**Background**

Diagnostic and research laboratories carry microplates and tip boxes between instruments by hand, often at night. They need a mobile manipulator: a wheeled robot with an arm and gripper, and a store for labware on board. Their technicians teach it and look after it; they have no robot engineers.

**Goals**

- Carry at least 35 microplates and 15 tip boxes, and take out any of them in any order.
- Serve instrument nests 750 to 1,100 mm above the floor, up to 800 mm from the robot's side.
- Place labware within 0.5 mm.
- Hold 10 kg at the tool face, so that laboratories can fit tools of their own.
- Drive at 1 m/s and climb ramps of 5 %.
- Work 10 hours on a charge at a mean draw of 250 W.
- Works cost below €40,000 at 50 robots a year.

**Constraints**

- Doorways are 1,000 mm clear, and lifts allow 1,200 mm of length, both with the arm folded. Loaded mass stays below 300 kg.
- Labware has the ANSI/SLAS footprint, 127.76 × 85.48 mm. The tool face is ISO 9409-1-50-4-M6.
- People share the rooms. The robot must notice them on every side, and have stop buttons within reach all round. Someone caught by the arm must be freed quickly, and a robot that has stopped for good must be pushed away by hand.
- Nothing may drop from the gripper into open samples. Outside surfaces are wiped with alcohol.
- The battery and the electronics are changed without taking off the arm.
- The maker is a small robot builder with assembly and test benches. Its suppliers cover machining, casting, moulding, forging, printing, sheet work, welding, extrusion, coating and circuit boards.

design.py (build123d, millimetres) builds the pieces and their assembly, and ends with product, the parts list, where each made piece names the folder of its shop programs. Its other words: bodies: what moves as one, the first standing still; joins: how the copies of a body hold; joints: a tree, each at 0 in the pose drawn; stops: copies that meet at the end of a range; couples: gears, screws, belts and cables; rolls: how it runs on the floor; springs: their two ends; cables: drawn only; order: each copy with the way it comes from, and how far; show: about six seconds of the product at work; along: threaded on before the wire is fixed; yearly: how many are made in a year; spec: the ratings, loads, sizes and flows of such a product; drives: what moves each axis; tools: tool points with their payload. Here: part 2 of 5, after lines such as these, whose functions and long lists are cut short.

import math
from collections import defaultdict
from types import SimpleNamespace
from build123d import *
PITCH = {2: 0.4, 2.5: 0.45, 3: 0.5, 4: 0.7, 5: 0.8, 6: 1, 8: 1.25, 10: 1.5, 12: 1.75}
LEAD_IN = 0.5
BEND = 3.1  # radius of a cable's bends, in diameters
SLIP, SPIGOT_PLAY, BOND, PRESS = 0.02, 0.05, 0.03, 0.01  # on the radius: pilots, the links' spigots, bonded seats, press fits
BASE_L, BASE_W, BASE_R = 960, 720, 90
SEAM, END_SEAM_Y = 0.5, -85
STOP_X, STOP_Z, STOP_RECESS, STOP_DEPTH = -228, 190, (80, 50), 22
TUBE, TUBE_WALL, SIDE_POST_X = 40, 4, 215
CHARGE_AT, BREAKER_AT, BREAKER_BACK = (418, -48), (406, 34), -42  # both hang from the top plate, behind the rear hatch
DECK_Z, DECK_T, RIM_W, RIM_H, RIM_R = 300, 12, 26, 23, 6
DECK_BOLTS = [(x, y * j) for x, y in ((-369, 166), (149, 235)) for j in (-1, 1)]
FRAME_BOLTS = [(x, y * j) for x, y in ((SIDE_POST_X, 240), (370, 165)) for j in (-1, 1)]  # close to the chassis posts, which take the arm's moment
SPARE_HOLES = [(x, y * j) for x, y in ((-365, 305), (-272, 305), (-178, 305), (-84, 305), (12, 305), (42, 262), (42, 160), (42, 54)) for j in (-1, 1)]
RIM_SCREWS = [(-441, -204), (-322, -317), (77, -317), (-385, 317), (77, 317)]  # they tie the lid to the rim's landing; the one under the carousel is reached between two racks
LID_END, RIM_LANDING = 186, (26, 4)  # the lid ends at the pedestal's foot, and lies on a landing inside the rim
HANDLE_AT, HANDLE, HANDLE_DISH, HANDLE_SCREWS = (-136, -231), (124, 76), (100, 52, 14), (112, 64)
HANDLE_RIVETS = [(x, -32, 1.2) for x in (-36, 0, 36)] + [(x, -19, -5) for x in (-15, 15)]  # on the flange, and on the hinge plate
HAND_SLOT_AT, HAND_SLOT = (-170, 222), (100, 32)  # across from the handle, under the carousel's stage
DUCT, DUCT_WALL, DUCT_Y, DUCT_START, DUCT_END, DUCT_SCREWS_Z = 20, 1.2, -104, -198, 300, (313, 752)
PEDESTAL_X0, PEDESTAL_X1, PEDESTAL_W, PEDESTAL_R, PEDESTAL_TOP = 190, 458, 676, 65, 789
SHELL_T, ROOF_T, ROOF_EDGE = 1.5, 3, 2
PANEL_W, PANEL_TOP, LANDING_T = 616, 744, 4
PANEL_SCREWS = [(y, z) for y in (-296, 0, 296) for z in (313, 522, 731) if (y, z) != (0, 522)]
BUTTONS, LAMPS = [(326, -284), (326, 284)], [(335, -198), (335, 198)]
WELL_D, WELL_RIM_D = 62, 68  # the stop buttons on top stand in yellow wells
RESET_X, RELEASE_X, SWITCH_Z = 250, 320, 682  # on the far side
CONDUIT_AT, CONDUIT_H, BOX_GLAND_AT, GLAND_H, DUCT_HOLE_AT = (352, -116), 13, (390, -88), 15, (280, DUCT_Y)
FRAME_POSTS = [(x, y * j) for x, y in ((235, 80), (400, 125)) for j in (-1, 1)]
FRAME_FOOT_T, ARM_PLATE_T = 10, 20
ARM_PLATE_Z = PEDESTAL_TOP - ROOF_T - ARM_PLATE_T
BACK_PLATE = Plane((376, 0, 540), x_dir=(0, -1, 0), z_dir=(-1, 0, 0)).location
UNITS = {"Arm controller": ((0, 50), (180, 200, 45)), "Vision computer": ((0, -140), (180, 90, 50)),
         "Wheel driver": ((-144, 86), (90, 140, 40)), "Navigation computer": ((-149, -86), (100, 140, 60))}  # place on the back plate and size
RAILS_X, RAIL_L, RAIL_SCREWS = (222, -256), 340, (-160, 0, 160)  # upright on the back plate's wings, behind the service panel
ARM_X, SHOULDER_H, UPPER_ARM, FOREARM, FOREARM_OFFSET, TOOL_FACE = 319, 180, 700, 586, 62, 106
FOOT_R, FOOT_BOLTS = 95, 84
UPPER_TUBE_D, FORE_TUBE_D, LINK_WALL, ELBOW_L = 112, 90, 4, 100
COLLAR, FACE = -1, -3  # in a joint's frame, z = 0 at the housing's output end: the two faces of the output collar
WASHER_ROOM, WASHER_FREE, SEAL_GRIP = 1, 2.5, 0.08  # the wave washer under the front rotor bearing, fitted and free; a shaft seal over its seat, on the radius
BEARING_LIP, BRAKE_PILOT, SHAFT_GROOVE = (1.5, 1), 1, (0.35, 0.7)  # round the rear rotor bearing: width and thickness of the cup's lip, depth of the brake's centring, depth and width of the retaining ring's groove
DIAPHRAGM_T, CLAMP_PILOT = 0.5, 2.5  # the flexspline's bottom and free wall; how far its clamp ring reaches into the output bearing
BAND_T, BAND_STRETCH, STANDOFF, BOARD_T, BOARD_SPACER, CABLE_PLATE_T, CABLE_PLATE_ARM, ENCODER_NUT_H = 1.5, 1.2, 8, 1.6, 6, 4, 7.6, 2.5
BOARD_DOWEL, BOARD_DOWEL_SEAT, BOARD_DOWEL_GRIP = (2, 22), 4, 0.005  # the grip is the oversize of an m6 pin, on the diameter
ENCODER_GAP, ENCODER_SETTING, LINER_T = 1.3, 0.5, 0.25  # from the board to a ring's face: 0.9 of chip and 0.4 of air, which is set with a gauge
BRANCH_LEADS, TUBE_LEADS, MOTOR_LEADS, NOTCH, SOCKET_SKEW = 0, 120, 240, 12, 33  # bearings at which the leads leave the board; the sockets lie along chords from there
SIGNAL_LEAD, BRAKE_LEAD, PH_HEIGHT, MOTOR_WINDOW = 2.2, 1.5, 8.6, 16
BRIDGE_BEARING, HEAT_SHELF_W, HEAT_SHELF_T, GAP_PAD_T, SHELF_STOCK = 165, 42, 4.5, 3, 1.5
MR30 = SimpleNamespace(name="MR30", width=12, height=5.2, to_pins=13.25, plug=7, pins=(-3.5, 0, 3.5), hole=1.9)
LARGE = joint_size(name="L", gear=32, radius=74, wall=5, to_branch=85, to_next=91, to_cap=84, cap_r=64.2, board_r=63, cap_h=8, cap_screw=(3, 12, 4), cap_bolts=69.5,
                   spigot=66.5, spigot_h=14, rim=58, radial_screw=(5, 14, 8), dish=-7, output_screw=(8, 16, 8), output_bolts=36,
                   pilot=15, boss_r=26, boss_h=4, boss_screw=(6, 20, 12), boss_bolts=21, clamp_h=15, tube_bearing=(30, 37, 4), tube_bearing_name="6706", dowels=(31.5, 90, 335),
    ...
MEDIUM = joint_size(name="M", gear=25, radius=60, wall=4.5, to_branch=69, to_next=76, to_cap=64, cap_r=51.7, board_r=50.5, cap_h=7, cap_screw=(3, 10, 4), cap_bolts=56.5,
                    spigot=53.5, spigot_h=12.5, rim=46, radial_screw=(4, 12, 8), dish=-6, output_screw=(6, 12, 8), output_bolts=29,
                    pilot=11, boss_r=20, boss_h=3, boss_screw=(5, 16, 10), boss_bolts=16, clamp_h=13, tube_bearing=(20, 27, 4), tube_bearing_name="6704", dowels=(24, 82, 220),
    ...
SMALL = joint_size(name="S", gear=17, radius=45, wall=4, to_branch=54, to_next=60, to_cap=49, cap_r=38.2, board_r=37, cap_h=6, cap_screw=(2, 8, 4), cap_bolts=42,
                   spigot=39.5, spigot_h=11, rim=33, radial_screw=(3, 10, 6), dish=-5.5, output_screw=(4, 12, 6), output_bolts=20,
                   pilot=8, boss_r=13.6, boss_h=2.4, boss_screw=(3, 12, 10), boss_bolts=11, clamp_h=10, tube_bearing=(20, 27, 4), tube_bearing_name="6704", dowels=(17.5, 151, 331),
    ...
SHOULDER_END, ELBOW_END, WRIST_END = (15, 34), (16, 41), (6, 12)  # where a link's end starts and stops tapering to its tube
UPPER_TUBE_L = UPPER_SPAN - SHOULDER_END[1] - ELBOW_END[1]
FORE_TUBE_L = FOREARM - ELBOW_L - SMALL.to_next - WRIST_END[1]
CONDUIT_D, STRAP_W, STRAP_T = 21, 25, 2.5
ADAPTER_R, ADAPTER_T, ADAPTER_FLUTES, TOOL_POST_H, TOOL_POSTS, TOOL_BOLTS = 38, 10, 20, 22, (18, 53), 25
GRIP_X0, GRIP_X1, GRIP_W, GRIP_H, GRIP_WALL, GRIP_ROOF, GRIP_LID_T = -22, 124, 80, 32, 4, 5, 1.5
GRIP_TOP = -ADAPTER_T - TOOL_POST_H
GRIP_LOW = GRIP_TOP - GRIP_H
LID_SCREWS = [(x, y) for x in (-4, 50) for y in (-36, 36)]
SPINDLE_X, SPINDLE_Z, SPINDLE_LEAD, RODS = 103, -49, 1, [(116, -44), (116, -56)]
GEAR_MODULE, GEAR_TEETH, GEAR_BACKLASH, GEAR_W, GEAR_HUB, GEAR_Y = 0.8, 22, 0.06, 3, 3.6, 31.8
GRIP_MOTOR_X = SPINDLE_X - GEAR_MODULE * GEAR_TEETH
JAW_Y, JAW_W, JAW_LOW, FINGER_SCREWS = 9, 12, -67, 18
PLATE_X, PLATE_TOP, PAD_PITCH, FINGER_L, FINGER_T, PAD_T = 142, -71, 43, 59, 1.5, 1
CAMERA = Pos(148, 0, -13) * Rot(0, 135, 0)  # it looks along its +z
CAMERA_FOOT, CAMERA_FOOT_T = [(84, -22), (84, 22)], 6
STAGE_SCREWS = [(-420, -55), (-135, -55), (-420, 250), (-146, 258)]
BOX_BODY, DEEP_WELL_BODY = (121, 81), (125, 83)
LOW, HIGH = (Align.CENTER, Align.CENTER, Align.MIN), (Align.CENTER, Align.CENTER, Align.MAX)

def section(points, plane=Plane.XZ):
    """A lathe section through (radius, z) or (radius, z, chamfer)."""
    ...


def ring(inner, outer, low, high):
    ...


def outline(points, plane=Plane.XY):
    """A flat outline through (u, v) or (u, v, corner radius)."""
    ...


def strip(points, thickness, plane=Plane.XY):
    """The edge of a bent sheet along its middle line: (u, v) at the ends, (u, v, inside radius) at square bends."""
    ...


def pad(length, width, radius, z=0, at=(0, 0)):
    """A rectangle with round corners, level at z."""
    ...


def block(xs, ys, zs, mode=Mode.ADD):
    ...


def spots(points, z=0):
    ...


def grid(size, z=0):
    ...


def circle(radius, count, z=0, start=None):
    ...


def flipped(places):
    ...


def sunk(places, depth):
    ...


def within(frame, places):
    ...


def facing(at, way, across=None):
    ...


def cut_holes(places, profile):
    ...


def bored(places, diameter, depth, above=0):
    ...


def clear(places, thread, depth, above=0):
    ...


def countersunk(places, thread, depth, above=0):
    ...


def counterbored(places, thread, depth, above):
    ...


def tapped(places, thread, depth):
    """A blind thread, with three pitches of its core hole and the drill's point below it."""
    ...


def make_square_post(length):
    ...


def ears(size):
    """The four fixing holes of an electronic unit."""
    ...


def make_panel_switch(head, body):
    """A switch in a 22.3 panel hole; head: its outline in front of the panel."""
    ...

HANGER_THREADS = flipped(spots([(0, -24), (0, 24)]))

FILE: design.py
def make_charge_socket():
    """It hangs behind the rear hatch."""
    with BuildPart() as socket:
        block((-22, 30), (-32, 32), (0, 8))
        block((-22, 30), (-18, 18), (8, 30))
        block((14, 30), (-14, 14), (11, 27), Mode.SUBTRACT)
        bored(HANGER_THREADS, 4, 8)
    return socket.part


def make_main_breaker():
    """Two modules of 18 on their side, in a housing; the lever looks at the rear hatch."""
    with BuildPart() as breaker:
        block((BREAKER_BACK, 14), (-42, 42), (0, 44))
        block((14, 30), (-22.5, 22.5), (8, 44))
        block((30, 42), (-10, -3), (10, 42))
        bored(HANGER_THREADS, 4, 8)
    return breaker.part


# ======================================================================== deck and pedestal
PEDESTAL_MID = Pos(ARM_X, 0, PEDESTAL_TOP)
FOOT_SCREWS, FOOT_DOWELS = circle(FOOT_BOLTS, 4), circle(FOOT_BOLTS, 2, 0, 0)
PANEL_SPOTS = [facing((PEDESTAL_X0, y, z), (-1, 0, 0)) for y, z in PANEL_SCREWS]
SHELL_SCREWS = [facing((PEDESTAL_X1, y, DECK_Z + FRAME_FOOT_T / 2), (1, 0, 0)) for y in (-180, 180)]
RESET, RELEASE = [facing((x, PEDESTAL_W / 2, SWITCH_Z), (0, 1, 0)) for x in (RESET_X, RELEASE_X)]
FRONT_DUCT = facing((PEDESTAL_X0, DUCT_Y, DECK_Z), (-1, 0, 0), (0, 0, 1))
DUCT_SCREWS = spots([(z - DECK_Z, 0) for z in DUCT_SCREWS_Z], DUCT_WALL)  # under the front duct's cover
DUCT_HOLES = sunk(within(FRONT_DUCT, DUCT_SCREWS), DUCT_WALL)
BACK_SCREWS = grid((250, 360))
CABLE_WAY = dict(length=70, width=170, radius=15, at=(290, 0))


def deck_plan(end, seam, inset, z):
    """The deck inside its rim, from the front (end -1) or the rear (end 1) to a seam."""
    x, y, r = end * (BASE_L / 2 - RIM_W - inset), BASE_W / 2 - RIM_W - inset, BASE_R - RIM_W - inset
    return outline([(seam, -y, 1), (x, -y, r), (x, y, r), (seam, y, 1)], Plane.XY.offset(z))


def make_deck():
    """The part under the pedestal, with a tongue on which the front duct stands."""
    low = DECK_Z - DECK_T
    with BuildPart() as deck:
        extrude(deck_plan(1, LID_END + SEAM, 0, low), DECK_T, dir=(0, 0, 1))
        extrude(pad(2 * DUCT, DUCT, 1, low, (PEDESTAL_X0, DUCT_Y)), DECK_T)
        extrude(pad(z=low, **CABLE_WAY), DECK_T, mode=Mode.SUBTRACT)
        clear(spots(FRAME_BOLTS, DECK_Z), 10, DECK_T)
    return deck.part


def make_deck_lid():
    """Only the battery lies under it, and that is charged in place. To change it, the carousel is unplugged and unscrewed, and its leads are taken out of the opened deck duct.
    The bare lid, 13.5 kg, then lifts by its handle and the hand slot across from it; pedestal, front duct and arm stay."""
    low = DECK_Z - DECK_T
    with BuildPart() as lid:
        extrude(deck_plan(-1, LID_END, SEAM, low), DECK_T, dir=(0, 0, 1))
        extrude(pad(HANDLE_DISH[0] + 1, HANDLE_DISH[1] + 1, 6, low, HANDLE_AT), DECK_T, mode=Mode.SUBTRACT)
        extrude(pad(*HAND_SLOT, 12, low, HAND_SLOT_AT), DECK_T, mode=Mode.SUBTRACT)
        extrude(pad(2 * (DUCT + SEAM), DUCT + 2 * SEAM, 1, low, (PEDESTAL_X0, DUCT_Y)), DECK_T, mode=Mode.SUBTRACT)
        countersunk(spots(DECK_BOLTS, DECK_Z), 10, DECK_T)
        clear(spots(RIM_SCREWS, DECK_Z), 4, DECK_T)
        bored(spots(STAGE_SCREWS, DECK_Z), 6, DECK_T)
        bored(spots(SPARE_HOLES, DECK_Z) + within(Pos(*HANDLE_AT, DECK_Z), grid(HANDLE_SCREWS)), 4, DECK_T)
    return lid.part


def make_rim_landing():
    (width, thickness), top = RIM_LANDING, DECK_Z - DECK_T
    with BuildPart() as landing:
        extrude(deck_plan(-1, LID_END, 0, top), thickness, dir=(0, 0, -1))
        extrude(deck_plan(-1, PEDESTAL_X1, width, top), thickness, dir=(0, 0, -1), mode=Mode.SUBTRACT)
        bored(spots(RIM_SCREWS, top), 4, thickness)
    return landing.part


def make_deck_rim():
    x, y, z = (BASE_L - RIM_W) / 2, (BASE_W - RIM_W) / 2, DECK_Z - RIM_H / 2
    with BuildPart() as rim:
        with BuildLine() as path:
            FilletPolyline((-x, 0, z), (-x, -y, z), (x, -y, z), (x, 0, z), radius=BASE_R - RIM_W / 2)
        sweep(Plane((-x, 0, z), x_dir=(1, 0, 0), z_dir=(0, -1, 0)) * pad(RIM_W, RIM_H, RIM_R), path.line)
    return rim.part


def make_handle_dish():
    length, width, depth = HANDLE_DISH
    with BuildPart() as dish:
        extrude(pad(*HANDLE, 3), 1.2)
        extrude(pad(length, width, 6, -depth), depth)
        extrude(pad(length - 2.4, width - 2.4, 4.8, 1.2 - depth), depth, mode=Mode.SUBTRACT)
        with BuildLine() as bail:
            FilletPolyline((-42, -20, -9.5), (-42, 14, -5), (42, 14, -5), (42, -20, -9.5), radius=8)
        with BuildSketch(Plane(bail.line @ 0, z_dir=bail.line % 0)):
            Circle(3)
        sweep(path=bail.line)
        block((-48, 48), (-24, -14), (1 - depth, -5))  # hinge plate
        with Locations(*HANDLE_RIVETS):
            Cone(2.5, 1.5, 1.2, align=LOW)
        clear(grid(HANDLE_SCREWS, 1.2), 4, 1.2)
    return dish.part


def make_handle_grip():
    with BuildPart() as grip:
        with Locations(facing((0, 14, -5), (1, 0, 0))):
            Cylinder(7, 66)
            Cylinder(3, 66, mode=Mode.SUBTRACT)
    return grip.part


def duct_section(half):
    return outline(half + [(-y, z) for y, z in half[::-1]], Plane.YZ)


def make_duct(length, open_end=False, screws=()):
    """Wiring duct with closed walls, along x; at an open end the leads leave through its floor."""
    y, t = DUCT / 2, DUCT_WALL
    bead = [(y, 16), (y - 1.1, 16), (y - 1.1, 17.6), (y - 0.7, 17.6), (y - 0.7, 18), (y - 1.2, DUCT - t), (y - 2.3, DUCT - t), (y - 2.3, 15), (y - t, 15)]
    with BuildPart() as duct:
        extrude(duct_section([(y, 0), *bead, (y - t, t)]), length, dir=(1, 0, 0))
        if open_end:
            block((length - DUCT - 10, length), (t - y, y - t), (0, t), Mode.SUBTRACT)
        if screws:
            clear(screws, 4, t)
    return duct.part


def make_duct_cover(length, start=0):
    """It snaps over the duct's beads, and the leads lift out once it is off."""
    y, under = DUCT / 2, DUCT - DUCT_WALL
    with BuildPart() as cover:
        extrude(Pos(start, 0) * duct_section([(y - 0.7, under), (y - 0.7, 17.6), (y - 1.1, 17.6), (y - 1.1, 17), (y - 0.6, 16.3), (y, 16.3), (y, DUCT)]), length - start, dir=(1, 0, 0))
    return cover.part


def make_duct_end():
    with BuildPart() as end:
        block((0, DUCT_WALL), (-DUCT / 2, DUCT / 2), (0, DUCT))
    return end.part


DUCT_DECK_L, DUCT_FRONT_L, DUCT_ROOF_L = PEDESTAL_X0 - DUCT - DUCT_START, PEDESTAL_TOP + DUCT - DECK_Z, DUCT_END - PEDESTAL_X0


def make_lead_coupler():
    with BuildPart() as coupler:
        for x in (-22, 2):
            extrude(pad(20, 17, 2, 0, (x + 10, 0)), 15)
        block((-2, 2), (-7, 7), (0, 13))
    return coupler.part


def make_lead_plug():
    with BuildPart() as plug:
        extrude(outline([(22, -7), (40, -7), (56, -4), (56, 4), (40, 7), (22, 7)], Plane.XY.offset(1)), 12)
    return plug.part


def make_frame_foot():
    with BuildPart() as foot:
        half = [(198, 257, 12), (240, 257, 12), (PEDESTAL_X1 - SHELL_T, 200, 6)]
        extrude(outline([(x, -y, r) for x, y, r in half] + half[::-1], Plane.XY.offset(DECK_Z)), FRAME_FOOT_T)
        tapped(sunk(SHELL_SCREWS, SHELL_T), 4, 11)
        extrude(pad(z=DECK_Z, **CABLE_WAY), FRAME_FOOT_T, mode=Mode.SUBTRACT)
        clear(spots(FRAME_BOLTS, DECK_Z + FRAME_FOOT_T), 10, FRAME_FOOT_T)
        bored(spots(FRAME_POSTS, DECK_Z + FRAME_FOOT_T), 11, FRAME_FOOT_T)  # vents of the welded posts
    return foot.part


def make_frame_post():
    """One face has the threads for the back plate."""
    foot = DECK_Z + FRAME_FOOT_T
    with BuildPart() as post:
        add(make_square_post(ARM_PLATE_Z - foot))
        bored([facing((-TUBE / 2, 0, (BACK_PLATE * spot).position.Z - foot), (-1, 0, 0)) for spot in BACK_SCREWS[:2]], 4, TUBE_WALL)
    return post.part


def make_arm_plate():
    with BuildPart() as plate:
        extrude(pad(210, 296, 6, -ARM_PLATE_T, (-1.5, 0)), ARM_PLATE_T)
        bored([Location()], 90, ARM_PLATE_T)
        bored(FOOT_SCREWS, 8, ARM_PLATE_T)
        bored(FOOT_DOWELS, 8 - 2 * PRESS, ARM_PLATE_T)
        for (x, y), diameter in ((DUCT_HOLE_AT, 20), (CONDUIT_AT, 30), (BOX_GLAND_AT, 20)):
            bored([Pos(x - ARM_X, y)], diameter, ARM_PLATE_T)
    return plate.part


def make_back_plate():
    near, far = [[(140, -205, 8), (140, -175, 8), (abs(x) + 22, -175, 8), (abs(x) + 22, 175, 8), (140, 175, 8), (140, 205, 8)] for x in RAILS_X]
    with BuildPart() as plate:
        extrude(outline(near + [(-x, -y, r) for x, y, r in far], Plane.XY.offset(-4)), 4, dir=(0, 0, 1))
        bored(spots([(x, y) for x in RAILS_X for y in RAIL_SCREWS]), 4, 4)
        clear(BACK_SCREWS, 4, 4)
        for at, size in UNITS.values():
            bored(within(Pos(*at, -2), ears(size)), 4, 4)
    return plate.part


def make_pedestal_shell():
    """One sheet, welded shut at the rear."""
    front, rear, y, r = PEDESTAL_X0 + SHELL_T / 2, PEDESTAL_X1 - SHELL_T / 2, (PEDESTAL_W - SHELL_T) / 2, PEDESTAL_R - SHELL_T
    with BuildPart() as shell:
        extrude(strip([(rear, -0.3), (rear, -y, r), (front, -y, 3), (front, y, 3), (rear, y, r), (rear, 0.3)], SHELL_T, Plane.XY.offset(DECK_Z)), PEDESTAL_TOP - ROOF_T - DECK_Z, dir=(0, 0, 1))
        extrude(outline([(-PANEL_W / 2, DECK_Z), (PANEL_W / 2, DECK_Z), (PANEL_W / 2, PANEL_TOP, 8), (-PANEL_W / 2, PANEL_TOP, 8)], Plane.YZ.offset(PEDESTAL_X0)), SHELL_T, dir=(1, 0, 0), mode=Mode.SUBTRACT)
        with BuildSketch(Plane.YZ.offset(PEDESTAL_X1)):  # vents
            with Locations((0, 400), (0, 680)):
                with GridLocations(240, 12, 2, 5):
                    SlotOverall(120, 5)
        extrude(amount=-SHELL_T, mode=Mode.SUBTRACT)
        clear(SHELL_SCREWS + DUCT_HOLES[1:], 4, SHELL_T)
        bored([RESET, RELEASE], 22.3, SHELL_T)  # IEC 60947-5-1 panel holes
    return shell.part


def make_pedestal_roof():
    y = PEDESTAL_W / 2
    with BuildPart() as roof:
        extrude(outline([(PEDESTAL_X0, -y, 3 + SHELL_T), (PEDESTAL_X1, -y, PEDESTAL_R), (PEDESTAL_X1, y, PEDESTAL_R), (PEDESTAL_X0, y, 3 + SHELL_T)], Plane.XY.offset(PEDESTAL_TOP - ROOF_T)), ROOF_T)
        fillet(roof.edges().group_by(Axis.Z)[-1], ROOF_EDGE)
        bored([PEDESTAL_MID], 90, ROOF_T)
        clear(within(PEDESTAL_MID, FOOT_SCREWS + FOOT_DOWELS), 8, ROOF_T)
        bored(spots(BUTTONS, PEDESTAL_TOP), WELL_D, ROOF_T)
        bored(spots(LAMPS, PEDESTAL_TOP), 22.3, ROOF_T)  # IEC 60947-5-1 panel holes
        bored(spots([CONDUIT_AT], PEDESTAL_TOP), 20.3, ROOF_T)
        bored(spots([BOX_GLAND_AT, DUCT_HOLE_AT], PEDESTAL_TOP), 12.3, ROOF_T)
    return roof.part


def make_panel_frame():
    """The panel's landing, welded in behind the shell."""
    plane, y = Plane.YZ.offset(PEDESTAL_X0 + SHELL_T), PANEL_W / 2
    with BuildPart() as frame:
        extrude(outline([(-y - 16, DECK_Z + 1, 3), (y + 16, DECK_Z + 1, 3), (y + 16, PANEL_TOP + 16, 3), (-y - 16, PANEL_TOP + 16, 3)], plane), LANDING_T)
        extrude(outline([(24 - y, DECK_Z + 25, 8), (y - 24, DECK_Z + 25, 8), (y - 24, PANEL_TOP - 25, 8), (24 - y, PANEL_TOP - 25, 8)], plane), LANDING_T, mode=Mode.SUBTRACT)
        bored(sunk(PANEL_SPOTS + DUCT_HOLES, SHELL_T), 4, LANDING_T)
    return frame.part


def make_service_panel():
    y, gap = PANEL_W / 2, 2
    with BuildPart() as panel:
        extrude(outline([(gap - y, DECK_Z + gap, 6), (y - gap, DECK_Z + gap, 6), (y - gap, PANEL_TOP - gap, 6), (gap - y, PANEL_TOP - gap, 6)], Plane.YZ.offset(PEDESTAL_X0)), SHELL_T)
        clear(PANEL_SPOTS + DUCT_HOLES[:1], 4, SHELL_T)
    return panel.part


def make_stop_well():
    wall, floor = WELL_D / 2 - 0.15, -STOP_DEPTH - 2.5
    with BuildPart() as well:
        revolve(section([(0, floor), (wall - 2, floor), (wall, -ROOF_T), (wall, 0), (WELL_RIM_D / 2, 0), (WELL_RIM_D / 2, 1.5), (wall - 2, 1.5), (wall - 4, -STOP_DEPTH), (0, -STOP_DEPTH)]))
        bored([Pos(0, 0, -STOP_DEPTH)], 22.3, 2.5)  # IEC 60947-5-1 panel hole
    return well.part


def make_reset_button():
    return make_panel_switch([(15, 0), (15, 6, 1.5), (11.5, 6), (11.5, 5), (0, 5)], 32)


def make_release_switch():
    with BuildPart() as switch:
        add(make_panel_switch([(15, 0), (15, 6, 1.5), (0, 6)], 32))
        extrude(pad(26, 7, 2, 6), 12)
    return switch.part


def make_lamp_base():
    return make_panel_switch([(25, 0), (25, 11), (0, 11)], 20)


def make_lamp_dome():
    with BuildPart() as dome:
        revolve(outline([(0, 11), (24.5, 11), (24.5, 38, 23), (0, 38)], Plane.XZ))
    return dome.part


def make_button_box():
    with BuildPart() as box:
        with BuildSketch() as plan:
            Rectangle(76, 76)
            chamfer(plan.vertices(), 17)
        extrude(amount=38)
        chamfer(box.edges().group_by(Axis.Z)[-1], 4)
        revolve(ring(0, 20, 38, 43))
        revolve(ring(0, 14, 43, 50))
        bored(grid((50, 50), 38), 5, 4)
    return box.part


def make_box_keys():
    with BuildPart() as keys:
        with BuildSketch(Plane.XZ.offset(-38)):
            with Locations((0, 18)):
                RectangleRounded(38, 24, 8)
        extrude(amount=-1)
        with BuildSketch(Plane.XZ.offset(-39)):
            with Locations((-11, 18), (11, 18)):
                Circle(6)
        extrude(amount=-1.5)
    return keys.part


def make_box_switch():
    """The slide between the keys on top."""
    with BuildPart() as switch:
        extrude(outline([(39, 8), (42, 8), (42, 14), (47, 16, 1), (47, 20, 1), (42, 22), (42, 28), (39, 28)], Plane.YZ), 3.5, both=True)
    return switch.part


def make_box_knob():
    with BuildPart() as knob:
        revolve(section([(0, 50), (13, 50), (16, 54), (16, 72, 3), (7, 73), (7, 72), (0, 72)]))
    return knob.part


def make_box_sleeve():
    ribs = [corner for z in range(12, 28, 4) for corner in ((8 - z / 9, z), (7 - z / 9, z), (7 - z / 9, z + 1.5), (7.8 - z / 9, z + 1.5))]
    with BuildPart() as sleeve:
        revolve(Pos(0, -38, 20) * Rot(90, 0, 0) * section([(0, 0), (8, 0), *ribs, (4.5, 30), (0, 30)]), Axis((0, 0, 20), (0, 1, 0)))
    return sleeve.part


def make_grommet():
    with BuildPart() as grommet:
        revolve(section([(4, -ROOF_T - 2), (6, -ROOF_T - 2), (6.9, -ROOF_T), (6.15, -ROOF_T), (6.15, 0), (8, 0), (8, 3, 1), (4, 3)]))
    return grommet.part


def make_cable_gland():
    with BuildPart() as gland:
        revolve(section([(3.05, -8), (6, -8, LEAD_IN), (6, 0), (7, 0), (7, GLAND_H, 2), (3.05, GLAND_H)]))
        for z in (0, 6):
            extrude(Pos(0, 0, z) * hexagon(15), 4)
        bored([Pos(0, 0, GLAND_H)], 6.1, GLAND_H)
    return gland.part


def make_conduit_elbow():
    """Its mouth looks along +x."""
    with BuildPart() as elbow:
        revolve(section([(0, -10), (10, -10), (10, 0), (13, 0), (13, 26, 5), (0, 26)]))
        with Locations(facing((0, 0, CONDUIT_H), (1, 0, 0))):
            Cylinder(12, 26, align=LOW)
            Cylinder(7, 26, align=LOW, mode=Mode.SUBTRACT)
        bored([Pos(0, 0, 21)], 15, 31)
    return elbow.part


# ======================================================================== arm joints: z = 0 at the housing's output end, the cap toward +z, the branch toward +x
def radial_spots(s):
    """Seats of the screws that tie a spigot into its socket, under the band."""
    return [spot * Rot(0, 90, 0) for spot in circle(s.rebate - 0.3, s.radial_screw[2], FACE - s.spigot_h / 2)]


def socket_outside(s):
    """The seat of the band, from its shoulder to the socket's face."""
    return [(s.radius - 0.5, FACE - s.spigot_h + 0.5), (s.rebate, FACE - s.spigot_h + 0.5), (s.rebate, FACE)]


def socket_inside(s):
    return [(s.spigot, FACE, LEAD_IN), (s.spigot, FACE - s.spigot_h - 0.5), (s.spigot - 2, FACE - s.spigot_h - 0.5)]


def spigot(s):
    """From the rim's inside round the spigot to the back of its collar."""
    end = FACE - s.spigot_h
    return [(s.rim, end), (s.spigot - SPIGOT_PLAY, end, LEAD_IN), (s.spigot - SPIGOT_PLAY, FACE), (s.rebate, FACE), (s.rebate, COLLAR)]


def socket_holes(s, frame=Location()):
    countersunk(within(frame, radial_spots(s)), s.radial_screw[0], s.rebate - s.spigot + 0.5, 0.6)


def spigot_threads(s):
    bored(radial_spots(s), s.radial_screw[0], s.rebate - s.rim + 0.5)


def gear_spots(s):
    return flipped(circle(s.gear_bolts, s.gear_screw[2], s.gear_seat))


def output_spots(s):
    return flipped(circle(s.output_bolts, s.output_screw[2], s.dish))


def boss_spots(s):
    return flipped(circle(s.boss_bolts, s.boss_screw[2], s.boss_seat))

def cup_spots(s):
    return circle(s.cup_bolts, s.cup_screw[2], s.cup_start + s.plate_t - 1)


def cap_spots(s):
    return circle(s.cap_bolts, s.cap_screw[2], s.length + s.cap_h - s.cap_screw[0] - 0.3)


def brake_spots(s):
    return circle(s.brake_bolts, 3, s.brake_top, 60)


def standoff_spots(s):
    return circle(s.brake_bolts, 3, s.brake_top, 0)


def dowel_spots(s):
    radius, *bearings = s.dowels
    return [Rot(0, 0, bearing) * Pos(radius, 0, s.brake_top) for bearing in bearings]


def at_height(places, z):
    return [Pos(0, 0, z - place.position.Z) * place for place in places]


def power_sockets(s):
    """On top of the board: to the branch, to the centre tube and to the motor. Each stands at its mouth, with +x toward its pins; its cores bend up or down behind the plug."""
    kinds = ((s.branch_plug, s.branch_plug.core, BRANCH_LEADS), (s.tube_plug, s.tube_plug.core, TUBE_LEADS), (MR30, s.motor_lead, MOTOR_LEADS))
    return [(kind, Rot(0, 0, bearing) * Pos(s.riser, 0, s.board_top) * Rot(0, 0, -90 - SOCKET_SKEW) * Pos(BEND * core + kind.plug + 0.5, 0)) for kind, core, bearing in kinds]


def small_sockets(s):
    """JST PH, upright on top of the board, with their number of pins: signals to the branch and to the centre tube, and the brake."""
    aside = math.degrees(19 / s.riser)
    return [(pins, Rot(0, 0, bearing + aside) * Pos(s.riser - inward, 0, s.board_top) * Rot(0, 0, -90)) for pins, bearing, inward in ((3, BRANCH_LEADS, 1), (3, BRANCH_LEADS, 10.5), (2, MOTOR_LEADS, 1))]


def heat_shelf(s, stock=0):
    """The tongue on the barrel's wall that takes the bridge's heat; its top is milled as far as the cap's seat lets the cutter in."""
    top, start = s.board - GAP_PAD_T, s.cup_r + 1.5
    with BuildPart(mode=Mode.PRIVATE) as shelf:
        extrude(Rot(0, 0, BRIDGE_BEARING) * pad(60, HEAT_SHELF_W, 4, top - HEAT_SHELF_T, (start + 30, 0)), HEAT_SHELF_T + SHELF_STOCK)
        revolve(ring(0, s.radius - 1, 0, s.length), mode=Mode.INTERSECT)
        if not stock:
            revolve(ring(0, s.cap_r - 0.3, top, s.length), mode=Mode.SUBTRACT)
    return shelf.part


def zero_mark(s):
    """A dimple beside the seam, by which the joint is set to its zero."""
    return facing((0, -s.radius, 4), (0, -1, 0))


def housing_room(s, stock=0):
    """The inside of the barrel, with so much stock left on its machined seats."""
    room, ledge, top = s.radius - s.wall, s.gear_r + 1 - stock, s.ledge + s.ledge_h
    lead = 0 if stock else LEAD_IN
    mouth = [(s.spigot + lead - stock, 0), (s.spigot - stock, lead)] if lead else [(s.spigot - stock, 0)]
    cap = [(s.cap_r, s.length - lead), (s.cap_r + lead, s.length)] if lead else [(s.cap_r - stock, s.length)]
    return [(0, 0), *mouth, (s.spigot - stock, s.ledge - stock, stock), (ledge, s.ledge - stock), (ledge, top), (room, top, 3), (room, s.length - 14, 4), (s.cap_r - stock, s.length - 10 + 4 * stock / (room - s.cap_r)), *cap, (0, s.length)]


def make_housing(s):
    thread, length, _ = s.cap_screw
    with BuildPart() as housing:
        revolve(ring(0, s.radius, 0, s.length))
        revolve(s.branch * section([(0, -s.to_next), (s.radius - 0.5, -s.to_next), *socket_outside(s), (0, FACE)]), Axis((0, 0, s.to_branch), (1, 0, 0)))
        revolve(outline(housing_room(s), Plane.XZ), mode=Mode.SUBTRACT)
        revolve(s.branch * section([(0, FACE), (s.spigot + LEAD_IN, FACE), (s.spigot, FACE - LEAD_IN), *socket_inside(s)[1:], (s.spigot - 2, -s.to_next), (0, -s.to_next)]), Axis((0, 0, s.to_branch), (1, 0, 0)), mode=Mode.SUBTRACT)
        revolve(ring(s.gear_r + 1, s.radius - 1, s.ledge, s.ledge + s.ledge_h))  # the ledge runs on under the branch
        if s.heat_shelf:
            add(heat_shelf(s))
        cut_holes([zero_mark(s)], [(0, 1), (0, -1.1), (1, -0.5), (1, 1)])
        socket_holes(s, s.branch)
        bored(at_height(gear_spots(s), s.ledge), s.gear_screw[0], s.ledge_h + 3)
        tapped(at_height(cap_spots(s), s.length), thread, length - s.cap_h + thread + 1.3)
    return housing.part


def make_output_flange(s):
    """It is screwed to the output bearing's inner ring; its pilot centres it there, and holds the centre tube."""
    tube, top = s.tube[0] / 2, s.cross_h - CLAMP_PILOT - 0.5
    with BuildPart() as flange:
        revolve(section([(tube - s.tube[1], s.dish, LEAD_IN), (s.rim, s.dish), *spigot(s), (s.pilot - SLIP, COLLAR), (s.pilot - SLIP, top, 0.3), (tube + BOND, top, 0.3), (tube + BOND, -3), (tube - s.tube[1], -3)]))
        clear(output_spots(s), s.output_screw[0], COLLAR - s.dish)
        spigot_threads(s)
    return flange.part


def make_band(s):
    with BuildPart() as band:
        revolve(ring(s.rebate - BAND_STRETCH, s.radius, FACE - s.spigot_h + 0.5, COLLAR))
    return band.part


def make_centre_tube(s):
    """Its far end has a fine thread, on which the output encoder is set and locked; so its length needn't be close."""
    outside, bore = s.tube[0] / 2, s.tube[0] / 2 - s.tube[1]
    with BuildPart() as tube:
        revolve(section([(bore, -3), (outside, -3), (outside, s.tube_end, 0.3), (bore, s.tube_end)]))
    return tube.part


def make_cable_sleeve(s):
    """The plugs of the leads pass through it."""
    bore = s.tube[0] / 2 - s.tube[1]
    return make_ring(bore - LINER_T, bore - BOND, s.dish - 1, s.tube_end + 0.5)


def make_output_bearing_outer(s):
    middle = s.cross_h / 2
    with BuildPart() as outer:
        revolve(section([(s.cross_r, 0.5), (s.spigot - SLIP, 0.5, LEAD_IN), (s.spigot - SLIP, s.cross_h, LEAD_IN), (s.cross_r, s.cross_h), (s.cross_r, middle + 3), (s.cross_r + 3, middle), (s.cross_r, middle - 3)]))
        counterbored(gear_spots(s), s.gear_screw[0], s.cross_h, s.gear_seat)
    return outer.part


def make_output_bearing_inner(s):
    """It bears on the flexspline's boss only, and stands clear of the diaphragm."""
    middle, r, back, recess = s.cross_h / 2, s.cross_r - 0.06, s.cross_h - 1, s.boss_r + 1
    with BuildPart() as inner:
        revolve(section([(s.pilot, s.boss_seat, LEAD_IN), (recess, s.boss_seat), (recess, COLLAR), (r, COLLAR), (r, middle - 3), (r + 3, middle), (r, middle + 3), (r, back), (s.boss_r, back), (s.boss_r, s.cross_h), (s.pilot, s.cross_h, 0.3)]))
        clear(boss_spots(s), s.boss_screw[0], s.cross_h)
        bored(at_height(output_spots(s), COLLAR), s.output_screw[0], s.cross_h)
    return inner.part


def make_circular_spline(s):
    teeth, relief = s.flex_r + 0.1, s.flex_r + 2
    with BuildPart() as spline:
        revolve(section([(relief, s.cross_h), (s.spigot - SLIP, s.cross_h), (s.spigot - SLIP, s.ledge, LEAD_IN), (s.gear_r, s.ledge), (s.gear_r, s.gear_end, LEAD_IN), (relief, s.gear_end, LEAD_IN),
                         (relief, s.gear_end - 4), (teeth, s.gear_end - 4), (teeth, s.wave), (relief, s.wave)]))
        clear(gear_spots(s), s.gear_screw[0], s.ledge - s.gear_seat)
        bored(at_height(cup_spots(s), s.gear_end), s.cup_screw[0], 10)
    return spline.part


def make_flexspline(s):
    """A cup: rigid boss, thin diaphragm, thin free wall, and the toothed band at its mouth."""
    band, wall, floor = s.flex_r - 0.8, s.flex_r - DIAPHRAGM_T, s.cross_h + DIAPHRAGM_T
    with BuildPart() as flexspline:
        revolve(section([(s.pilot, s.cross_h), (s.flex_r, s.cross_h), (s.flex_r, s.gear_end - 4), (band, s.gear_end - 4), (band, s.wave), (wall, s.wave - 1), (wall, floor), (s.boss_r, floor), (s.boss_r, s.boss_top), (s.pilot, s.boss_top, 0.3)]))
        clear(boss_spots(s), s.boss_screw[0], s.boss_top - s.boss_seat)
    return flexspline.part


def make_clamp_ring(s):
    """Inside the cup: it takes the screws that clamp the boss, centres the boss in the output bearing, and holds the seal on the rotor shaft's nose.
    Screws of class 12.9 carry 600, 270 and 64 N m here by friction."""
    (thread, length, _), (nose, seal, seal_h) = s.boss_screw, s.nose_seal
    bore, pilot, rim, low, floor = s.tube[0] / 2 + 0.15, s.pilot - SLIP, s.boss_r + 1, s.cross_h - CLAMP_PILOT, s.hub - seal_h
    with BuildPart() as clamp:
        revolve(section([(bore, low), (pilot, low, 0.3), (pilot, s.boss_top), (rim, s.boss_top, 1), (rim, s.hub, LEAD_IN), (seal / 2, s.hub, 0.3), (seal / 2, floor), (nose / 2 + 0.5, floor), (nose / 2 + 0.5, floor - 1), (bore, floor - 1)]))
        tapped(at_height(boss_spots(s), s.boss_top), thread, s.boss_seat + length - s.boss_top + 1.5 * PITCH[thread])
    return clamp.part


def keyed_bore(s, low, high):
    """The D-shaped bore of what the rotor shaft drives."""
    with BuildSketch(Plane.XY.offset(low)) as bore:
        Circle(s.seat + BOND)
        with Locations((s.flat + BOND + 5, 0)):
            Rectangle(10, 40, mode=Mode.SUBTRACT)
    extrude(bore.sketch, high - low, mode=Mode.SUBTRACT)


def make_wave_generator(s):
    with BuildPart() as generator:
        revolve(ring(0, s.flex_r - 0.9, s.wave, s.wave + s.wave_h))
        keyed_bore(s, s.wave, s.wave + s.wave_h)
    return generator.part


def make_rotor_shaft(s):
    bore, journal, nose, tip = s.bore / 2, s.journal + PRESS / 2, s.nose_seal[0] / 2, s.hub - s.nose_seal[2]
    wave_end, rotor_end, bearing_end = s.wave + s.wave_h, s.stator + s.stator_h - 2, s.rear + s.bearing[2]
    root, flank = s.journal - SHAFT_GROOVE[0], bearing_end + SHAFT_GROOVE[1]
    groove = [(journal, bearing_end), (root, bearing_end), (root, flank), (journal, flank)]
    with BuildPart() as shaft:
        revolve(section([(bore, tip), (nose, tip, LEAD_IN), (nose, s.wave), (s.seat, s.wave, 0.3), (s.seat, wave_end), (journal, wave_end, 0.3), (journal, s.front + s.bearing[2]),
                         (s.rotor_seat - BOND, s.front + s.bearing[2], 0.3), (s.rotor_seat - BOND, rotor_end), (s.rotor_seat + 2, rotor_end), (s.rotor_seat + 2, rotor_end + 2), (s.rotor_seat, rotor_end + 2),
                         (s.rotor_seat, s.rear), (journal, s.rear), *groove, (journal, s.collar, 0.3), (s.seat, s.collar), (s.seat, s.shaft_end, 0.3), (bore, s.shaft_end)]))
        for low, high in ((s.wave, wave_end), (s.collar, s.shaft_end)):
            block((s.flat, 30), (-30, 30), (low, high), Mode.SUBTRACT)
    return shaft.part


def make_front_plate(s):
    seat, gear, motor, end = s.bearing_seat, s.flex_r + 2 - SLIP, s.stator_r, s.front + s.bearing[2]
    with BuildPart() as plate:
        revolve(section([(s.seal_r, s.gear_end - 3, LEAD_IN), (gear, s.gear_end - 3, LEAD_IN), (gear, s.gear_end), (s.gear_r, s.gear_end), (s.gear_r, s.cup_start), (motor, s.cup_start), (motor, end, LEAD_IN),
                         (seat, end, LEAD_IN), (seat, s.front - WASHER_ROOM), (s.seal_r, s.front - WASHER_ROOM)]))
        clear(at_height(cup_spots(s), s.cup_start), s.cup_screw[0], s.plate_t)
    return plate.part


def window_floor(s):
    return s.stator + s.stator_h - 0.5


def make_motor_cup(s):
    """The rear bearing's outer ring is clamped on its lip."""
    bore, seat, flange = s.stator_r + BOND, s.bearing_seat, s.cup_start + s.plate_t - 1
    lip, wall = seat - BEARING_LIP[0], s.rear - BEARING_LIP[1]
    with BuildPart() as cup:
        revolve(section([(bore, s.cup_start, LEAD_IN), (s.gear_r, s.cup_start), (s.gear_r, flange, LEAD_IN), (s.cup_r, flange), (s.cup_r, s.cup_end, LEAD_IN), (seat, s.cup_end, 0.3), (seat, s.rear),
                         (lip, s.rear), (lip, wall), (bore - 1, wall), (bore - 1, s.stator + s.stator_h), (bore, s.stator + s.stator_h)]))
        clear(cup_spots(s), s.cup_screw[0], s.plate_t - 1)
        bored(at_height(brake_spots(s), s.cup_end), 3, s.cup_end - wall)
        with BuildSketch(Plane.XY.offset(window_floor(s))):  # the motor's lead and plug go out here, behind the stator
            with Locations(Rot(0, 0, MOTOR_LEADS) * Pos(s.winding - 2 + 25, 0)):
                SlotOverall(50, MOTOR_WINDOW)
        extrude(amount=s.cup_end, mode=Mode.SUBTRACT)
    return cup.part


def make_ring(inner, outer, low, high):
    with BuildPart() as part:
        revolve(ring(inner, outer, low, high))
    return part.part


def make_stator(s):
    bore, low, high = s.rotor_r + 0.5, s.stator, s.stator + s.stator_h
    with BuildPart() as stator:
        revolve(section([(bore + 2, low), (s.stator_r, low, LEAD_IN), (s.stator_r, high), (bore + 2, high), (bore, high - 4), (bore, low + 4)]))
    return stator.part


def make_rotor(s):
    return make_ring(s.rotor_seat, s.rotor_r, s.stator + 2, s.stator + s.stator_h - 2)


def raceway(size, play):
    bore, outside, width = size
    land, low, high = bore / 2 + 0.16 * (outside - bore) + play, 0.4 * width + play, 0.6 * width - play
    return [(land, 0), (land, low), (land - 0.4, low), (land - 0.4, high), (land, high), (land, width)]


def make_bearing_inner(size):
    bore, _, width = size
    with BuildPart() as inner:
        revolve(section([(bore / 2, width), (bore / 2, 0), *raceway(size, 0)]))
    return inner.part


def make_bearing_outer(size):
    _, outside, width = size
    with BuildPart() as outer:
        revolve(section([(outside / 2, 0), (outside / 2, width), *raceway(size, 0.05)[::-1]]))
    return outer.part


def make_wave_washer(s):
    return make_ring(s.bearing_seat - 1.9, s.bearing_seat - 0.2, 0, WASHER_ROOM + 0.2)


def make_retaining_ring(s):
    """It holds the rear bearing's inner ring against the shaft's shoulder."""
    root, low = s.journal - SHAFT_GROOVE[0], s.rear + s.bearing[2]
    with BuildPart() as clip:
        revolve(ring(root, root + 1.4, low, low + SHAFT_GROOVE[1] - 0.05), revolution_arc=345)
    return clip.part


def make_bearing_spacer(s):
    """The brake's screws press it on the rear bearing's outer ring, and it centres the brake. It is faced to the measured room plus 0.02."""
    bore, outside, low, high = s.bearing_seat - BEARING_LIP[0], s.bearing[1] / 2 - SLIP, s.rear + s.bearing[2], s.cup_end + BRAKE_PILOT
    with BuildPart() as spacer:
        revolve(section([(bore, low), (outside, low, 0.3), (outside, high, 0.3), (bore, high)]))
    return spacer.part


def make_lip_seal(shaft, outside, width):
    """Its lip looks toward -z."""
    r, seat = shaft / 2, outside / 2 + SEAL_GRIP
    with BuildPart() as seal:
        revolve(section([(r, 0.6), (r + 1, 0), (seat, 0), (seat, width), (r + 0.6, width), (r, 1.2)]))
    return seal.part


def make_shaft_seal(s):
    return make_lip_seal(s.bearing[0], 2 * s.seal_r, s.seal_h)


def make_brake(s):
    hub, disc, low = s.seat + 3.2, s.brake_bolts - 3.5, s.cup_end
    centring = [(s.seat + 2, low + BRAKE_PILOT), (s.bearing[1] / 2, low + BRAKE_PILOT), (s.bearing[1] / 2, low)]
    with BuildPart() as brake:
        revolve(section([*centring, (s.brake_r, low), (s.brake_r, s.brake_top, LEAD_IN), (hub, s.brake_top), (hub, low + 4.2), (disc, low + 4.2), (disc, low + 1.8), (s.seat + 2, low + 1.8)]))
        countersunk(brake_spots(s), 3, s.brake_h)
        bored(standoff_spots(s), 3, 7)
        bored(dowel_spots(s), BOARD_DOWEL[0] - BOARD_DOWEL_GRIP, BOARD_DOWEL_SEAT)
    return brake.part


def make_brake_hub(s):
    with BuildPart() as hub:
        revolve(ring(0, s.seat + 1.5, s.collar, s.cup_end + 2))
        revolve(ring(0, s.seat + 3, s.cup_end + 2, s.brake_top - 1))
        revolve(ring(0, s.brake_bolts - 3.7, s.cup_end + 2, s.cup_end + 4))
        keyed_bore(s, s.collar, s.brake_top)
    return hub.part


def encoder_set_screw(s):
    return facing((s.flat + 4, 0, s.brake_top + 3), (1, 0, 0))


def make_motor_encoder(s):
    """It slides on the rotor shaft up to a gauge that lies on the standoffs, and its set screw then bears on the shaft's flat."""
    low, back, face, hub = s.brake_top + 1, s.shaft_end + ENCODER_SETTING, s.board - ENCODER_GAP, s.flat + 4
    with BuildPart() as encoder:
        revolve(section([(s.seat + SLIP, low, 0.3), (hub, low), (hub, back), (s.encoder_r, back), (s.encoder_r, face), (s.bore / 2, face), (s.bore / 2, back), (s.seat + SLIP, back)]))
        bored([encoder_set_screw(s)], 2, 4)
    return encoder.part


def make_output_encoder(s):
    """A pin spanner screws it down the centre tube onto a 0.4 foil on the chip. Its hub runs in the cable plate's bearing."""
    tube, hub, face = s.tube[0] / 2, (s.tube_bearing[0] + PRESS) / 2, s.board_top + ENCODER_GAP
    with BuildPart() as encoder:
        revolve(section([(tube, face), (s.encoder_r, face), (s.encoder_r, face + 2), (hub + 1, face + 2), (hub + 1, s.steady), (hub, s.steady), (hub, s.steady_top, 0.3), (tube, s.steady_top)]))
        bored(circle(s.encoder_r, 2, face + 2), 2, 1)
    return encoder.part


def make_encoder_nut(s):
    """It locks the output encoder where it was set."""
    tube, top = s.tube[0] / 2, s.steady_top + ENCODER_NUT_H
    with BuildPart() as nut:
        revolve(section([(tube, s.steady_top), (tube + 2.5, s.steady_top), (tube + 2.5, top, 0.3), (tube, top)]))
        with Locations(*circle(tube + 2.5, 4, top)):
            Box(2, 2, ENCODER_NUT_H, align=HIGH, mode=Mode.SUBTRACT)
    return nut.part


def board_outline(s):
    """Its two notches let the leads come up, plugs and all."""
    with BuildSketch() as plan:
        Circle(s.board_r)
        Circle(s.tube[0] / 2 + 0.6, mode=Mode.SUBTRACT)
        with Locations(*[Rot(0, 0, bearing) * Pos(s.riser + 9, 0) for bearing in (BRANCH_LEADS, MOTOR_LEADS)]):
            RectangleRounded(30, NOTCH, 2, mode=Mode.SUBTRACT)
    return plan.sketch


def make_driver_board(s):
    with BuildPart() as board:
        extrude(board_outline(s), BOARD_T)
        bored(at_height(standoff_spots(s), BOARD_T), 3.2, BOARD_T)
        bored(at_height(dowel_spots(s), BOARD_T), BOARD_DOWEL[0], BOARD_T)
        for kind, mouth in power_sockets(s):
            bored(at_height(within(mouth, spots([(kind.to_pins, y) for y in kind.pins])), BOARD_T), kind.hole, BOARD_T)
    return board.part


def make_gap_pad(s):
    """The bridge's transistors sink into it."""
    with BuildPart() as gap_pad:
        extrude(Rot(0, 0, BRIDGE_BEARING) * pad(30, HEAT_SHELF_W - 4, 1, s.board - GAP_PAD_T, (s.cup_r + 17, 0)), GAP_PAD_T)
        revolve(ring(0, s.board_r - 0.5, 0, s.length), mode=Mode.INTERSECT)
    return gap_pad.part


def make_power_socket(kind):
    """With its plug in it. Two corners are cut off: the key."""
    y, z = kind.width / 2, kind.height
    with BuildPart() as socket:
        extrude(section([(-y, 0), (y, 0, 1.5), (y, z, 1.5), (-y, z)], Plane.YZ.offset(-kind.plug)), kind.plug + kind.to_pins - 4, dir=(1, 0, 0))
        for pin in kind.pins:
            block((kind.to_pins - 4, kind.to_pins + 1), (pin - 1, pin + 1), (0, z / 2 + 1))
    return socket.part


def make_small_socket(pins):
    """With its plug in it, and the plug's key."""
    with BuildPart() as socket:
        block((-pins - 2, pins + 2), (-0.75, 4.25), (0, PH_HEIGHT - 2))
        block((-pins - 1, pins + 1), (0, 3.5), (0, PH_HEIGHT))
        block((1.5 - pins, pins - 1.5), (-0.75, 0), (2, PH_HEIGHT))
    return socket.part


def hexagon(across):
    with BuildSketch() as sketch:
        RegularPolygon(across / 2, 6, major_radius=False)
    return sketch.sketch


def make_standoff():
    with BuildPart() as standoff:
        extrude(hexagon(5), STANDOFF)
        revolve(ring(0, 1.5, -5, 0))
        bored([Pos(0, 0, STANDOFF)], 3, 6.5)
    return standoff.part


def make_board_spacer():
    return make_ring(1.6, 3, 0, BOARD_SPACER)


def make_cable_plate(s):
    """It holds the centre tube's bearing, on the same two dowels as the board, and keeps the leads off the encoder."""
    feet, dowels = at_height(standoff_spots(s), s.steady_top), at_height(dowel_spots(s), s.steady_top)
    with BuildPart() as plate:
        with BuildSketch(Plane.XY.offset(s.steady)):
            Circle(max(s.encoder_r + 0.5, s.tube_bearing[1] / 2 + 3))
            for end in feet + dowels:
                middle = Vector(end.position.X, end.position.Y) / 2
                SlotCenterPoint(middle, 2 * middle, CABLE_PLATE_ARM)
            for foot, dowel in [(a.position, b.position) for a in at_height(feet, 0) for b in at_height(dowels, 0)]:
                if (foot - dowel).length < 1.5 * CABLE_PLATE_ARM:  # arms that lie close are one
                    SlotCenterPoint((foot + dowel) / 2, dowel, CABLE_PLATE_ARM)
        extrude(amount=CABLE_PLATE_T)
        bored([Pos(0, 0, s.steady_top)], s.tube_bearing[1] + PRESS, CABLE_PLATE_T)
        clear(feet, 3, CABLE_PLATE_T)
        bored(dowels, BOARD_DOWEL[0] + SLIP, CABLE_PLATE_T)
    return plate.part


def o_ring_size(s):
    """Bore and cord; the cap's groove squeezes it by a fifth."""
    return 2 * s.cap_r - 2.4, 1.5


def make_cap(s):
    low, top, plug, groove = s.length, s.length + s.cap_h, s.cap_r - 0.1, o_ring_size(s)[0] / 2
    with BuildPart() as cap:
        revolve(section([(0, top - 1.8), (plug - 3.2, top - 1.8), (plug - 3.2, low - 5), (plug, low - 5, LEAD_IN), (plug, low - 3.5), (groove, low - 3.5), (groove, low - 1.3), (plug, low - 1.3), (plug, low),
                         (s.cap_r + 1.2, low), (s.cap_r + 1.2, low + 2), (s.cap_r - 0.9, low + 2), (s.cap_r - 0.9, top, LEAD_IN), (0, top)]))
    return cap.part


def make_cap_ring(s):
    low, top = s.length, s.length + s.cap_h
    with BuildPart() as cap_ring:
        revolve(section([(s.cap_r + 1.4, low), (s.radius + 1, low, LEAD_IN), (s.radius + 1, top, s.cap_h / 3), (s.cap_r - 0.7, top, LEAD_IN), (s.cap_r - 0.7, low + 2), (s.cap_r + 1.4, low + 2)]))
        counterbored(cap_spots(s), s.cap_screw[0], s.cap_h, s.cap_h)
    return cap_ring.part


def make_o_ring(s):
    bore, cord = o_ring_size(s)
    with BuildPart() as seal:
        Torus((bore + cord) / 2, cord / 2)
    return seal.part


# ======================================================================== arm links
FOOT_LOW, TOOL_LOW = LARGE.to_branch - SHOULDER_H, SMALL.to_branch - TOOL_FACE
FOOT_SEAT, FOOT_SCALLOP = 12, 17
TOOL_BUTTON, TOOL_SOCKET = [Rot(0, 0, turn) * facing((42, 0, -35), (1, 0, 0)) for turn in (72, -70)]


def make_arm_foot():
    s = LARGE
    with BuildPart() as foot:
        revolve(section([(72, FOOT_LOW), (FOOT_R, FOOT_LOW, LEAD_IN), (FOOT_R, FOOT_LOW + 10), (s.radius - 0.5, -22), *socket_outside(s), *socket_inside(s), (s.spigot - 2, -45)]))
        socket_holes(s)
        bored(at_height(FOOT_SCREWS, FOOT_LOW + FOOT_SEAT), FOOT_SCALLOP, 0, 70)
        clear(at_height(FOOT_SCREWS, FOOT_LOW + FOOT_SEAT), 8, FOOT_SEAT)
        cut_holes(flipped(at_height(FOOT_DOWELS, FOOT_LOW)), [(0, 0), (0, -9 - 0.3 * 8.1), (8.1 / 2, -9), (8.1 / 2, 0)])
    return foot.part


def make_link_end(s, taper, tube):
    """The spigot at one end of a link, welded into its tube."""
    plug, end = tube / 2 - LINK_WALL - 0.15, taper[1] + 10
    outside = [(s.radius, COLLAR), (s.radius, taper[0]), (tube / 2, taper[1])] if s.radius > tube / 2 else [(s.radius, COLLAR), (s.radius, taper[1])]
    inside = [(plug - 5, end), (plug - 5, taper[1] - 4), (s.rim, taper[0])] if s.rim > plug - 5 else [(s.rim, end)]
    with BuildPart() as link_end:
        revolve(section([*spigot(s), *outside, (plug, taper[1]), (plug, end, 1), *inside]))
        spigot_threads(s)
    return link_end.part


def make_shoulder_end():
    return make_link_end(LARGE, SHOULDER_END, UPPER_TUBE_D)


def make_elbow_end():
    return make_link_end(MEDIUM, ELBOW_END, UPPER_TUBE_D)


def make_wrist_end():
    return make_link_end(SMALL, WRIST_END, FORE_TUBE_D)


def make_upper_tube():
    return make_ring(UPPER_TUBE_D / 2 - LINK_WALL, UPPER_TUBE_D / 2, 0, UPPER_TUBE_L)


def make_fore_tube():
    return make_ring(FORE_TUBE_D / 2 - LINK_WALL, FORE_TUBE_D / 2, 0, FORE_TUBE_L)


FOREARM_AXIS = Axis((0, 0, -FOREARM_OFFSET), (1, 0, 0))
FOREARM_PLANE = Plane((0, 0, -FOREARM_OFFSET), x_dir=(0, 0, -1), z_dir=(0, -1, 0))  # radius, length along the forearm
ELBOW_WALL, ELBOW_DOME = 6, 37


def elbow_barrel(wall):
    """The neck that leaves J3's socket and runs into the forearm's dome."""
    r = MEDIUM.radius - 0.5 - wall
    return [(0, -FOREARM_OFFSET - 6 + wall), (r - 30, -FOREARM_OFFSET - 6 + wall), (r, -36 + wall / 2, 30 - wall), (r, FACE - MEDIUM.spigot_h - 0.5)]


def elbow_dome(wall, end):
    r = FORE_TUBE_D / 2 - wall
    return [(0, wall - ELBOW_DOME), (r, wall - ELBOW_DOME, r - 0.5), (r, end)]


def make_elbow():
    s, plug = MEDIUM, FORE_TUBE_D / 2 - LINK_WALL - 0.15
    room, socket = FORE_TUBE_D / 2 - ELBOW_WALL, s.radius - 0.5 - s.spigot + 2
    with BuildPart() as elbow:
        revolve(outline([*elbow_barrel(0)[:-1], *socket_outside(s), (0, FACE)], Plane.XZ))
        revolve(outline([*elbow_dome(0, ELBOW_L), (plug, ELBOW_L), (plug, ELBOW_L + 10), (0, ELBOW_L + 10)], FOREARM_PLANE), FOREARM_AXIS)
        revolve(outline([*elbow_barrel(socket), (s.spigot, FACE - s.spigot_h - 0.5), (s.spigot, FACE - LEAD_IN), (s.spigot + LEAD_IN, FACE), (0, FACE)], Plane.XZ), mode=Mode.SUBTRACT)
        revolve(outline([*elbow_dome(ELBOW_WALL, ELBOW_L - 20), (room - 3, ELBOW_L - 8), (room - 3, ELBOW_L + 10), (0, ELBOW_L + 10)], FOREARM_PLANE), FOREARM_AXIS, mode=Mode.SUBTRACT)
        socket_holes(s)
    return elbow.part


def make_tool_flange():
    """ISO 9409-1-50-4-M6: 63 across at its face. The wider part behind it holds the teach button and the tool socket."""
    s, floor = SMALL, TOOL_LOW + 10
    with BuildPart() as flange:
        revolve(section([(15.75, TOOL_LOW, LEAD_IN), (31.5, TOOL_LOW, LEAD_IN), (31.5, TOOL_LOW + 6), (42, TOOL_LOW + 6, 1), (42, -22), (s.radius - 0.5, -22, LEAD_IN), *socket_outside(s), *socket_inside(s), (s.spigot - 2, floor), (0, floor), (0, TOOL_LOW + 6), (15.75, TOOL_LOW + 6)]))
        socket_holes(s)
        bored(circle(TOOL_BOLTS, 4, floor), 6, 10)
        bored([Pos(TOOL_BOLTS, 0, floor)], 6 + PRESS, 10)  # H7, for the tool's pin
        bored([TOOL_BUTTON], 12, 6)
        bored([TOOL_SOCKET], 10, 6)
    return flange.part


def make_tool_button():
    with BuildPart() as button:
        revolve(section([(0, -14), (6, -14), (6, 0), (8.5, 0), (8.5, 2, LEAD_IN), (6, 2), (6, 1.4), (0, 1.4)]))
    return button.part


def make_tool_socket():
    with BuildPart() as socket:
        revolve(section([(0, -10), (5, -10), (5, 0), (7, 0), (7, 3), (5.5, 3), (5.5, 14, 1), (0, 14)]))
    return socket.part


def conduit_offset(diameter):
    return diameter / 2 + STRAP_T + 3 + CONDUIT_D / 2


def make_strap(diameter):
    """A smooth silicone strap with a latch, and its plastic conduit clip toward +x. The clip's outer wall is thin: in the end grip a thicker one would touch J4's housing."""
    r, clip = diameter / 2, conduit_offset(diameter)
    with BuildPart() as strap:
        with BuildSketch():
            Circle(r + STRAP_T)
            with Locations((r - 2, 0)):
                RectangleRounded(18, 58, 3)
            with Locations((clip - 4, 0)):
                RectangleRounded(CONDUIT_D + 12, CONDUIT_D + 10, 8)
            Circle(r, mode=Mode.SUBTRACT)
            with Locations((clip, 0)):
                Circle(CONDUIT_D / 2 + 0.5, mode=Mode.SUBTRACT)
        extrude(amount=STRAP_W / 2, both=True)
    return strap.part


# ======================================================================== gripper
CEILING, GRIP_INSIDE = GRIP_TOP - GRIP_ROOF, GRIP_W / 2 - GRIP_WALL
MOTOR_FACE_Y = GEAR_Y - GEAR_W - GEAR_HUB - 4
BRACKET_SCREWS = flipped(spots([(GRIP_MOTOR_X - 14, 12), (GRIP_MOTOR_X - 14, 0)], CEILING - 1.5))
GRIP_DRIVER_SCREWS = flipped(spots([(44, -24), (44, 24)], CEILING - 2))
LID_SPOTS = flipped(spots(LID_SCREWS, GRIP_LOW - GRIP_LID_T))
GRIP_LEAD = facing((10, -GRIP_W / 2, SPINDLE_Z), (0, -1, 0))
CAMERA_SCREWS = [CAMERA * facing((18.5, 0, z), (1, 0, 0)) for z in (-42, -60)]
FINGER_SPOTS = flipped(spots([(x, JAW_Y) for x in (-FINGER_SCREWS / 2, FINGER_SCREWS / 2)], JAW_LOW - FINGER_T))
GRIPPED = DEEP_WELL_BODY[1] / 2 - 0.1  # the pads are squeezed by a tenth
SET_SCREW = facing((0, 6, -GEAR_W - GEAR_HUB / 2), (0, 1, 0))


def across(x, z, y=0):
    """A frame whose z lies across the gripper."""
    return facing((x, y, z), (0, 1, 0), (1, 0, 0))


MOTOR_SCREWS = within(across(GRIP_MOTOR_X, SPINDLE_Z, MOTOR_FACE_Y + 1.5), spots([(-5.5, 0), (5.5, 0)]))


def make_tool_adapter():
    with BuildPart() as adapter:
        revolve(section([(10, -ADAPTER_T), (ADAPTER_R, -ADAPTER_T, 1), (ADAPTER_R, 0, LEAD_IN), (15.75 - SLIP, 0), (15.75 - SLIP, 5, LEAD_IN), (10, 5)]))
        counterbored(flipped(circle(TOOL_BOLTS, 4, 6.2 - ADAPTER_T)), 6, ADAPTER_T - 6.2, 6.2)
        bored(grid(TOOL_POSTS), 5, ADAPTER_T)
        bored([Pos(TOOL_BOLTS, 0)], 6 - 2 * PRESS, ADAPTER_T)
        bored(circle(ADAPTER_R + 0.5, ADAPTER_FLUTES), 4, ADAPTER_T)
    return adapter.part


def make_tool_post():
    with BuildPart() as post:
        revolve(section([(2.75, 0), (6, 0, LEAD_IN), (6, TOOL_POST_H, LEAD_IN), (2.75, TOOL_POST_H)]))
    return post.part


def gripper_pocket():
    """It lies open at the front, and is narrower where the lid's screws stand in its walls."""
    half = [(GRIP_X0 + GRIP_WALL, GRIP_INSIDE - 4, 6), (58, GRIP_INSIDE - 4, 8), (70, GRIP_INSIDE, 8), (GRIP_X1 + 20, GRIP_INSIDE, 6)]
    return outline([(x, -y, r) for x, y, r in half] + half[::-1], Plane.XY.offset(GRIP_LOW))


def make_gripper_body():
    y = GRIP_W / 2
    with BuildPart() as body:
        extrude(outline([(GRIP_X0, -y, 6), (GRIP_X1, -y), (GRIP_X1, y), (GRIP_X0, y, 6)], Plane.XY.offset(GRIP_LOW)), GRIP_H)
        extrude(gripper_pocket(), GRIP_H - GRIP_ROOF, mode=Mode.SUBTRACT)
        clear(grid(TOOL_POSTS, GRIP_TOP), 5, GRIP_ROOF)
        bored(at_height(BRACKET_SCREWS + GRIP_DRIVER_SCREWS, CEILING) + spots(CAMERA_FOOT, GRIP_TOP), 3, GRIP_ROOF)
        tapped(sunk(LID_SPOTS, GRIP_LID_T), 3, 8)
        bored([across(SPINDLE_X, SPINDLE_Z, y)], 7 - 2 * PRESS, GRIP_W)
        bored([across(x, z, y) for x, z in RODS], 4 - 2 * PRESS, GRIP_W)
        bored([GRIP_LEAD], 7, 2 * GRIP_WALL)
    return body.part


def make_lead_bush():
    with BuildPart() as bush:
        revolve(section([(2.05, -2 * GRIP_WALL - 1), (3.6, -2 * GRIP_WALL - 1, LEAD_IN), (3.6, 0), (5, 0), (5, 2, 1), (2.05, 2)]))
    return bush.part


def make_gripper_lid():
    """It runs on under gears, spindle and rods, so that nothing falls from them into the samples."""
    y = GRIP_W / 2
    with BuildPart() as lid:
        extrude(outline([(GRIP_X0, -y, 6), (GRIP_X1, -y, 1), (GRIP_X1, y, 1), (GRIP_X0, y, 6)], Plane.XY.offset(GRIP_LOW - GRIP_LID_T)), GRIP_LID_T)
        clear(LID_SPOTS, 3, GRIP_LID_T)
    return lid.part
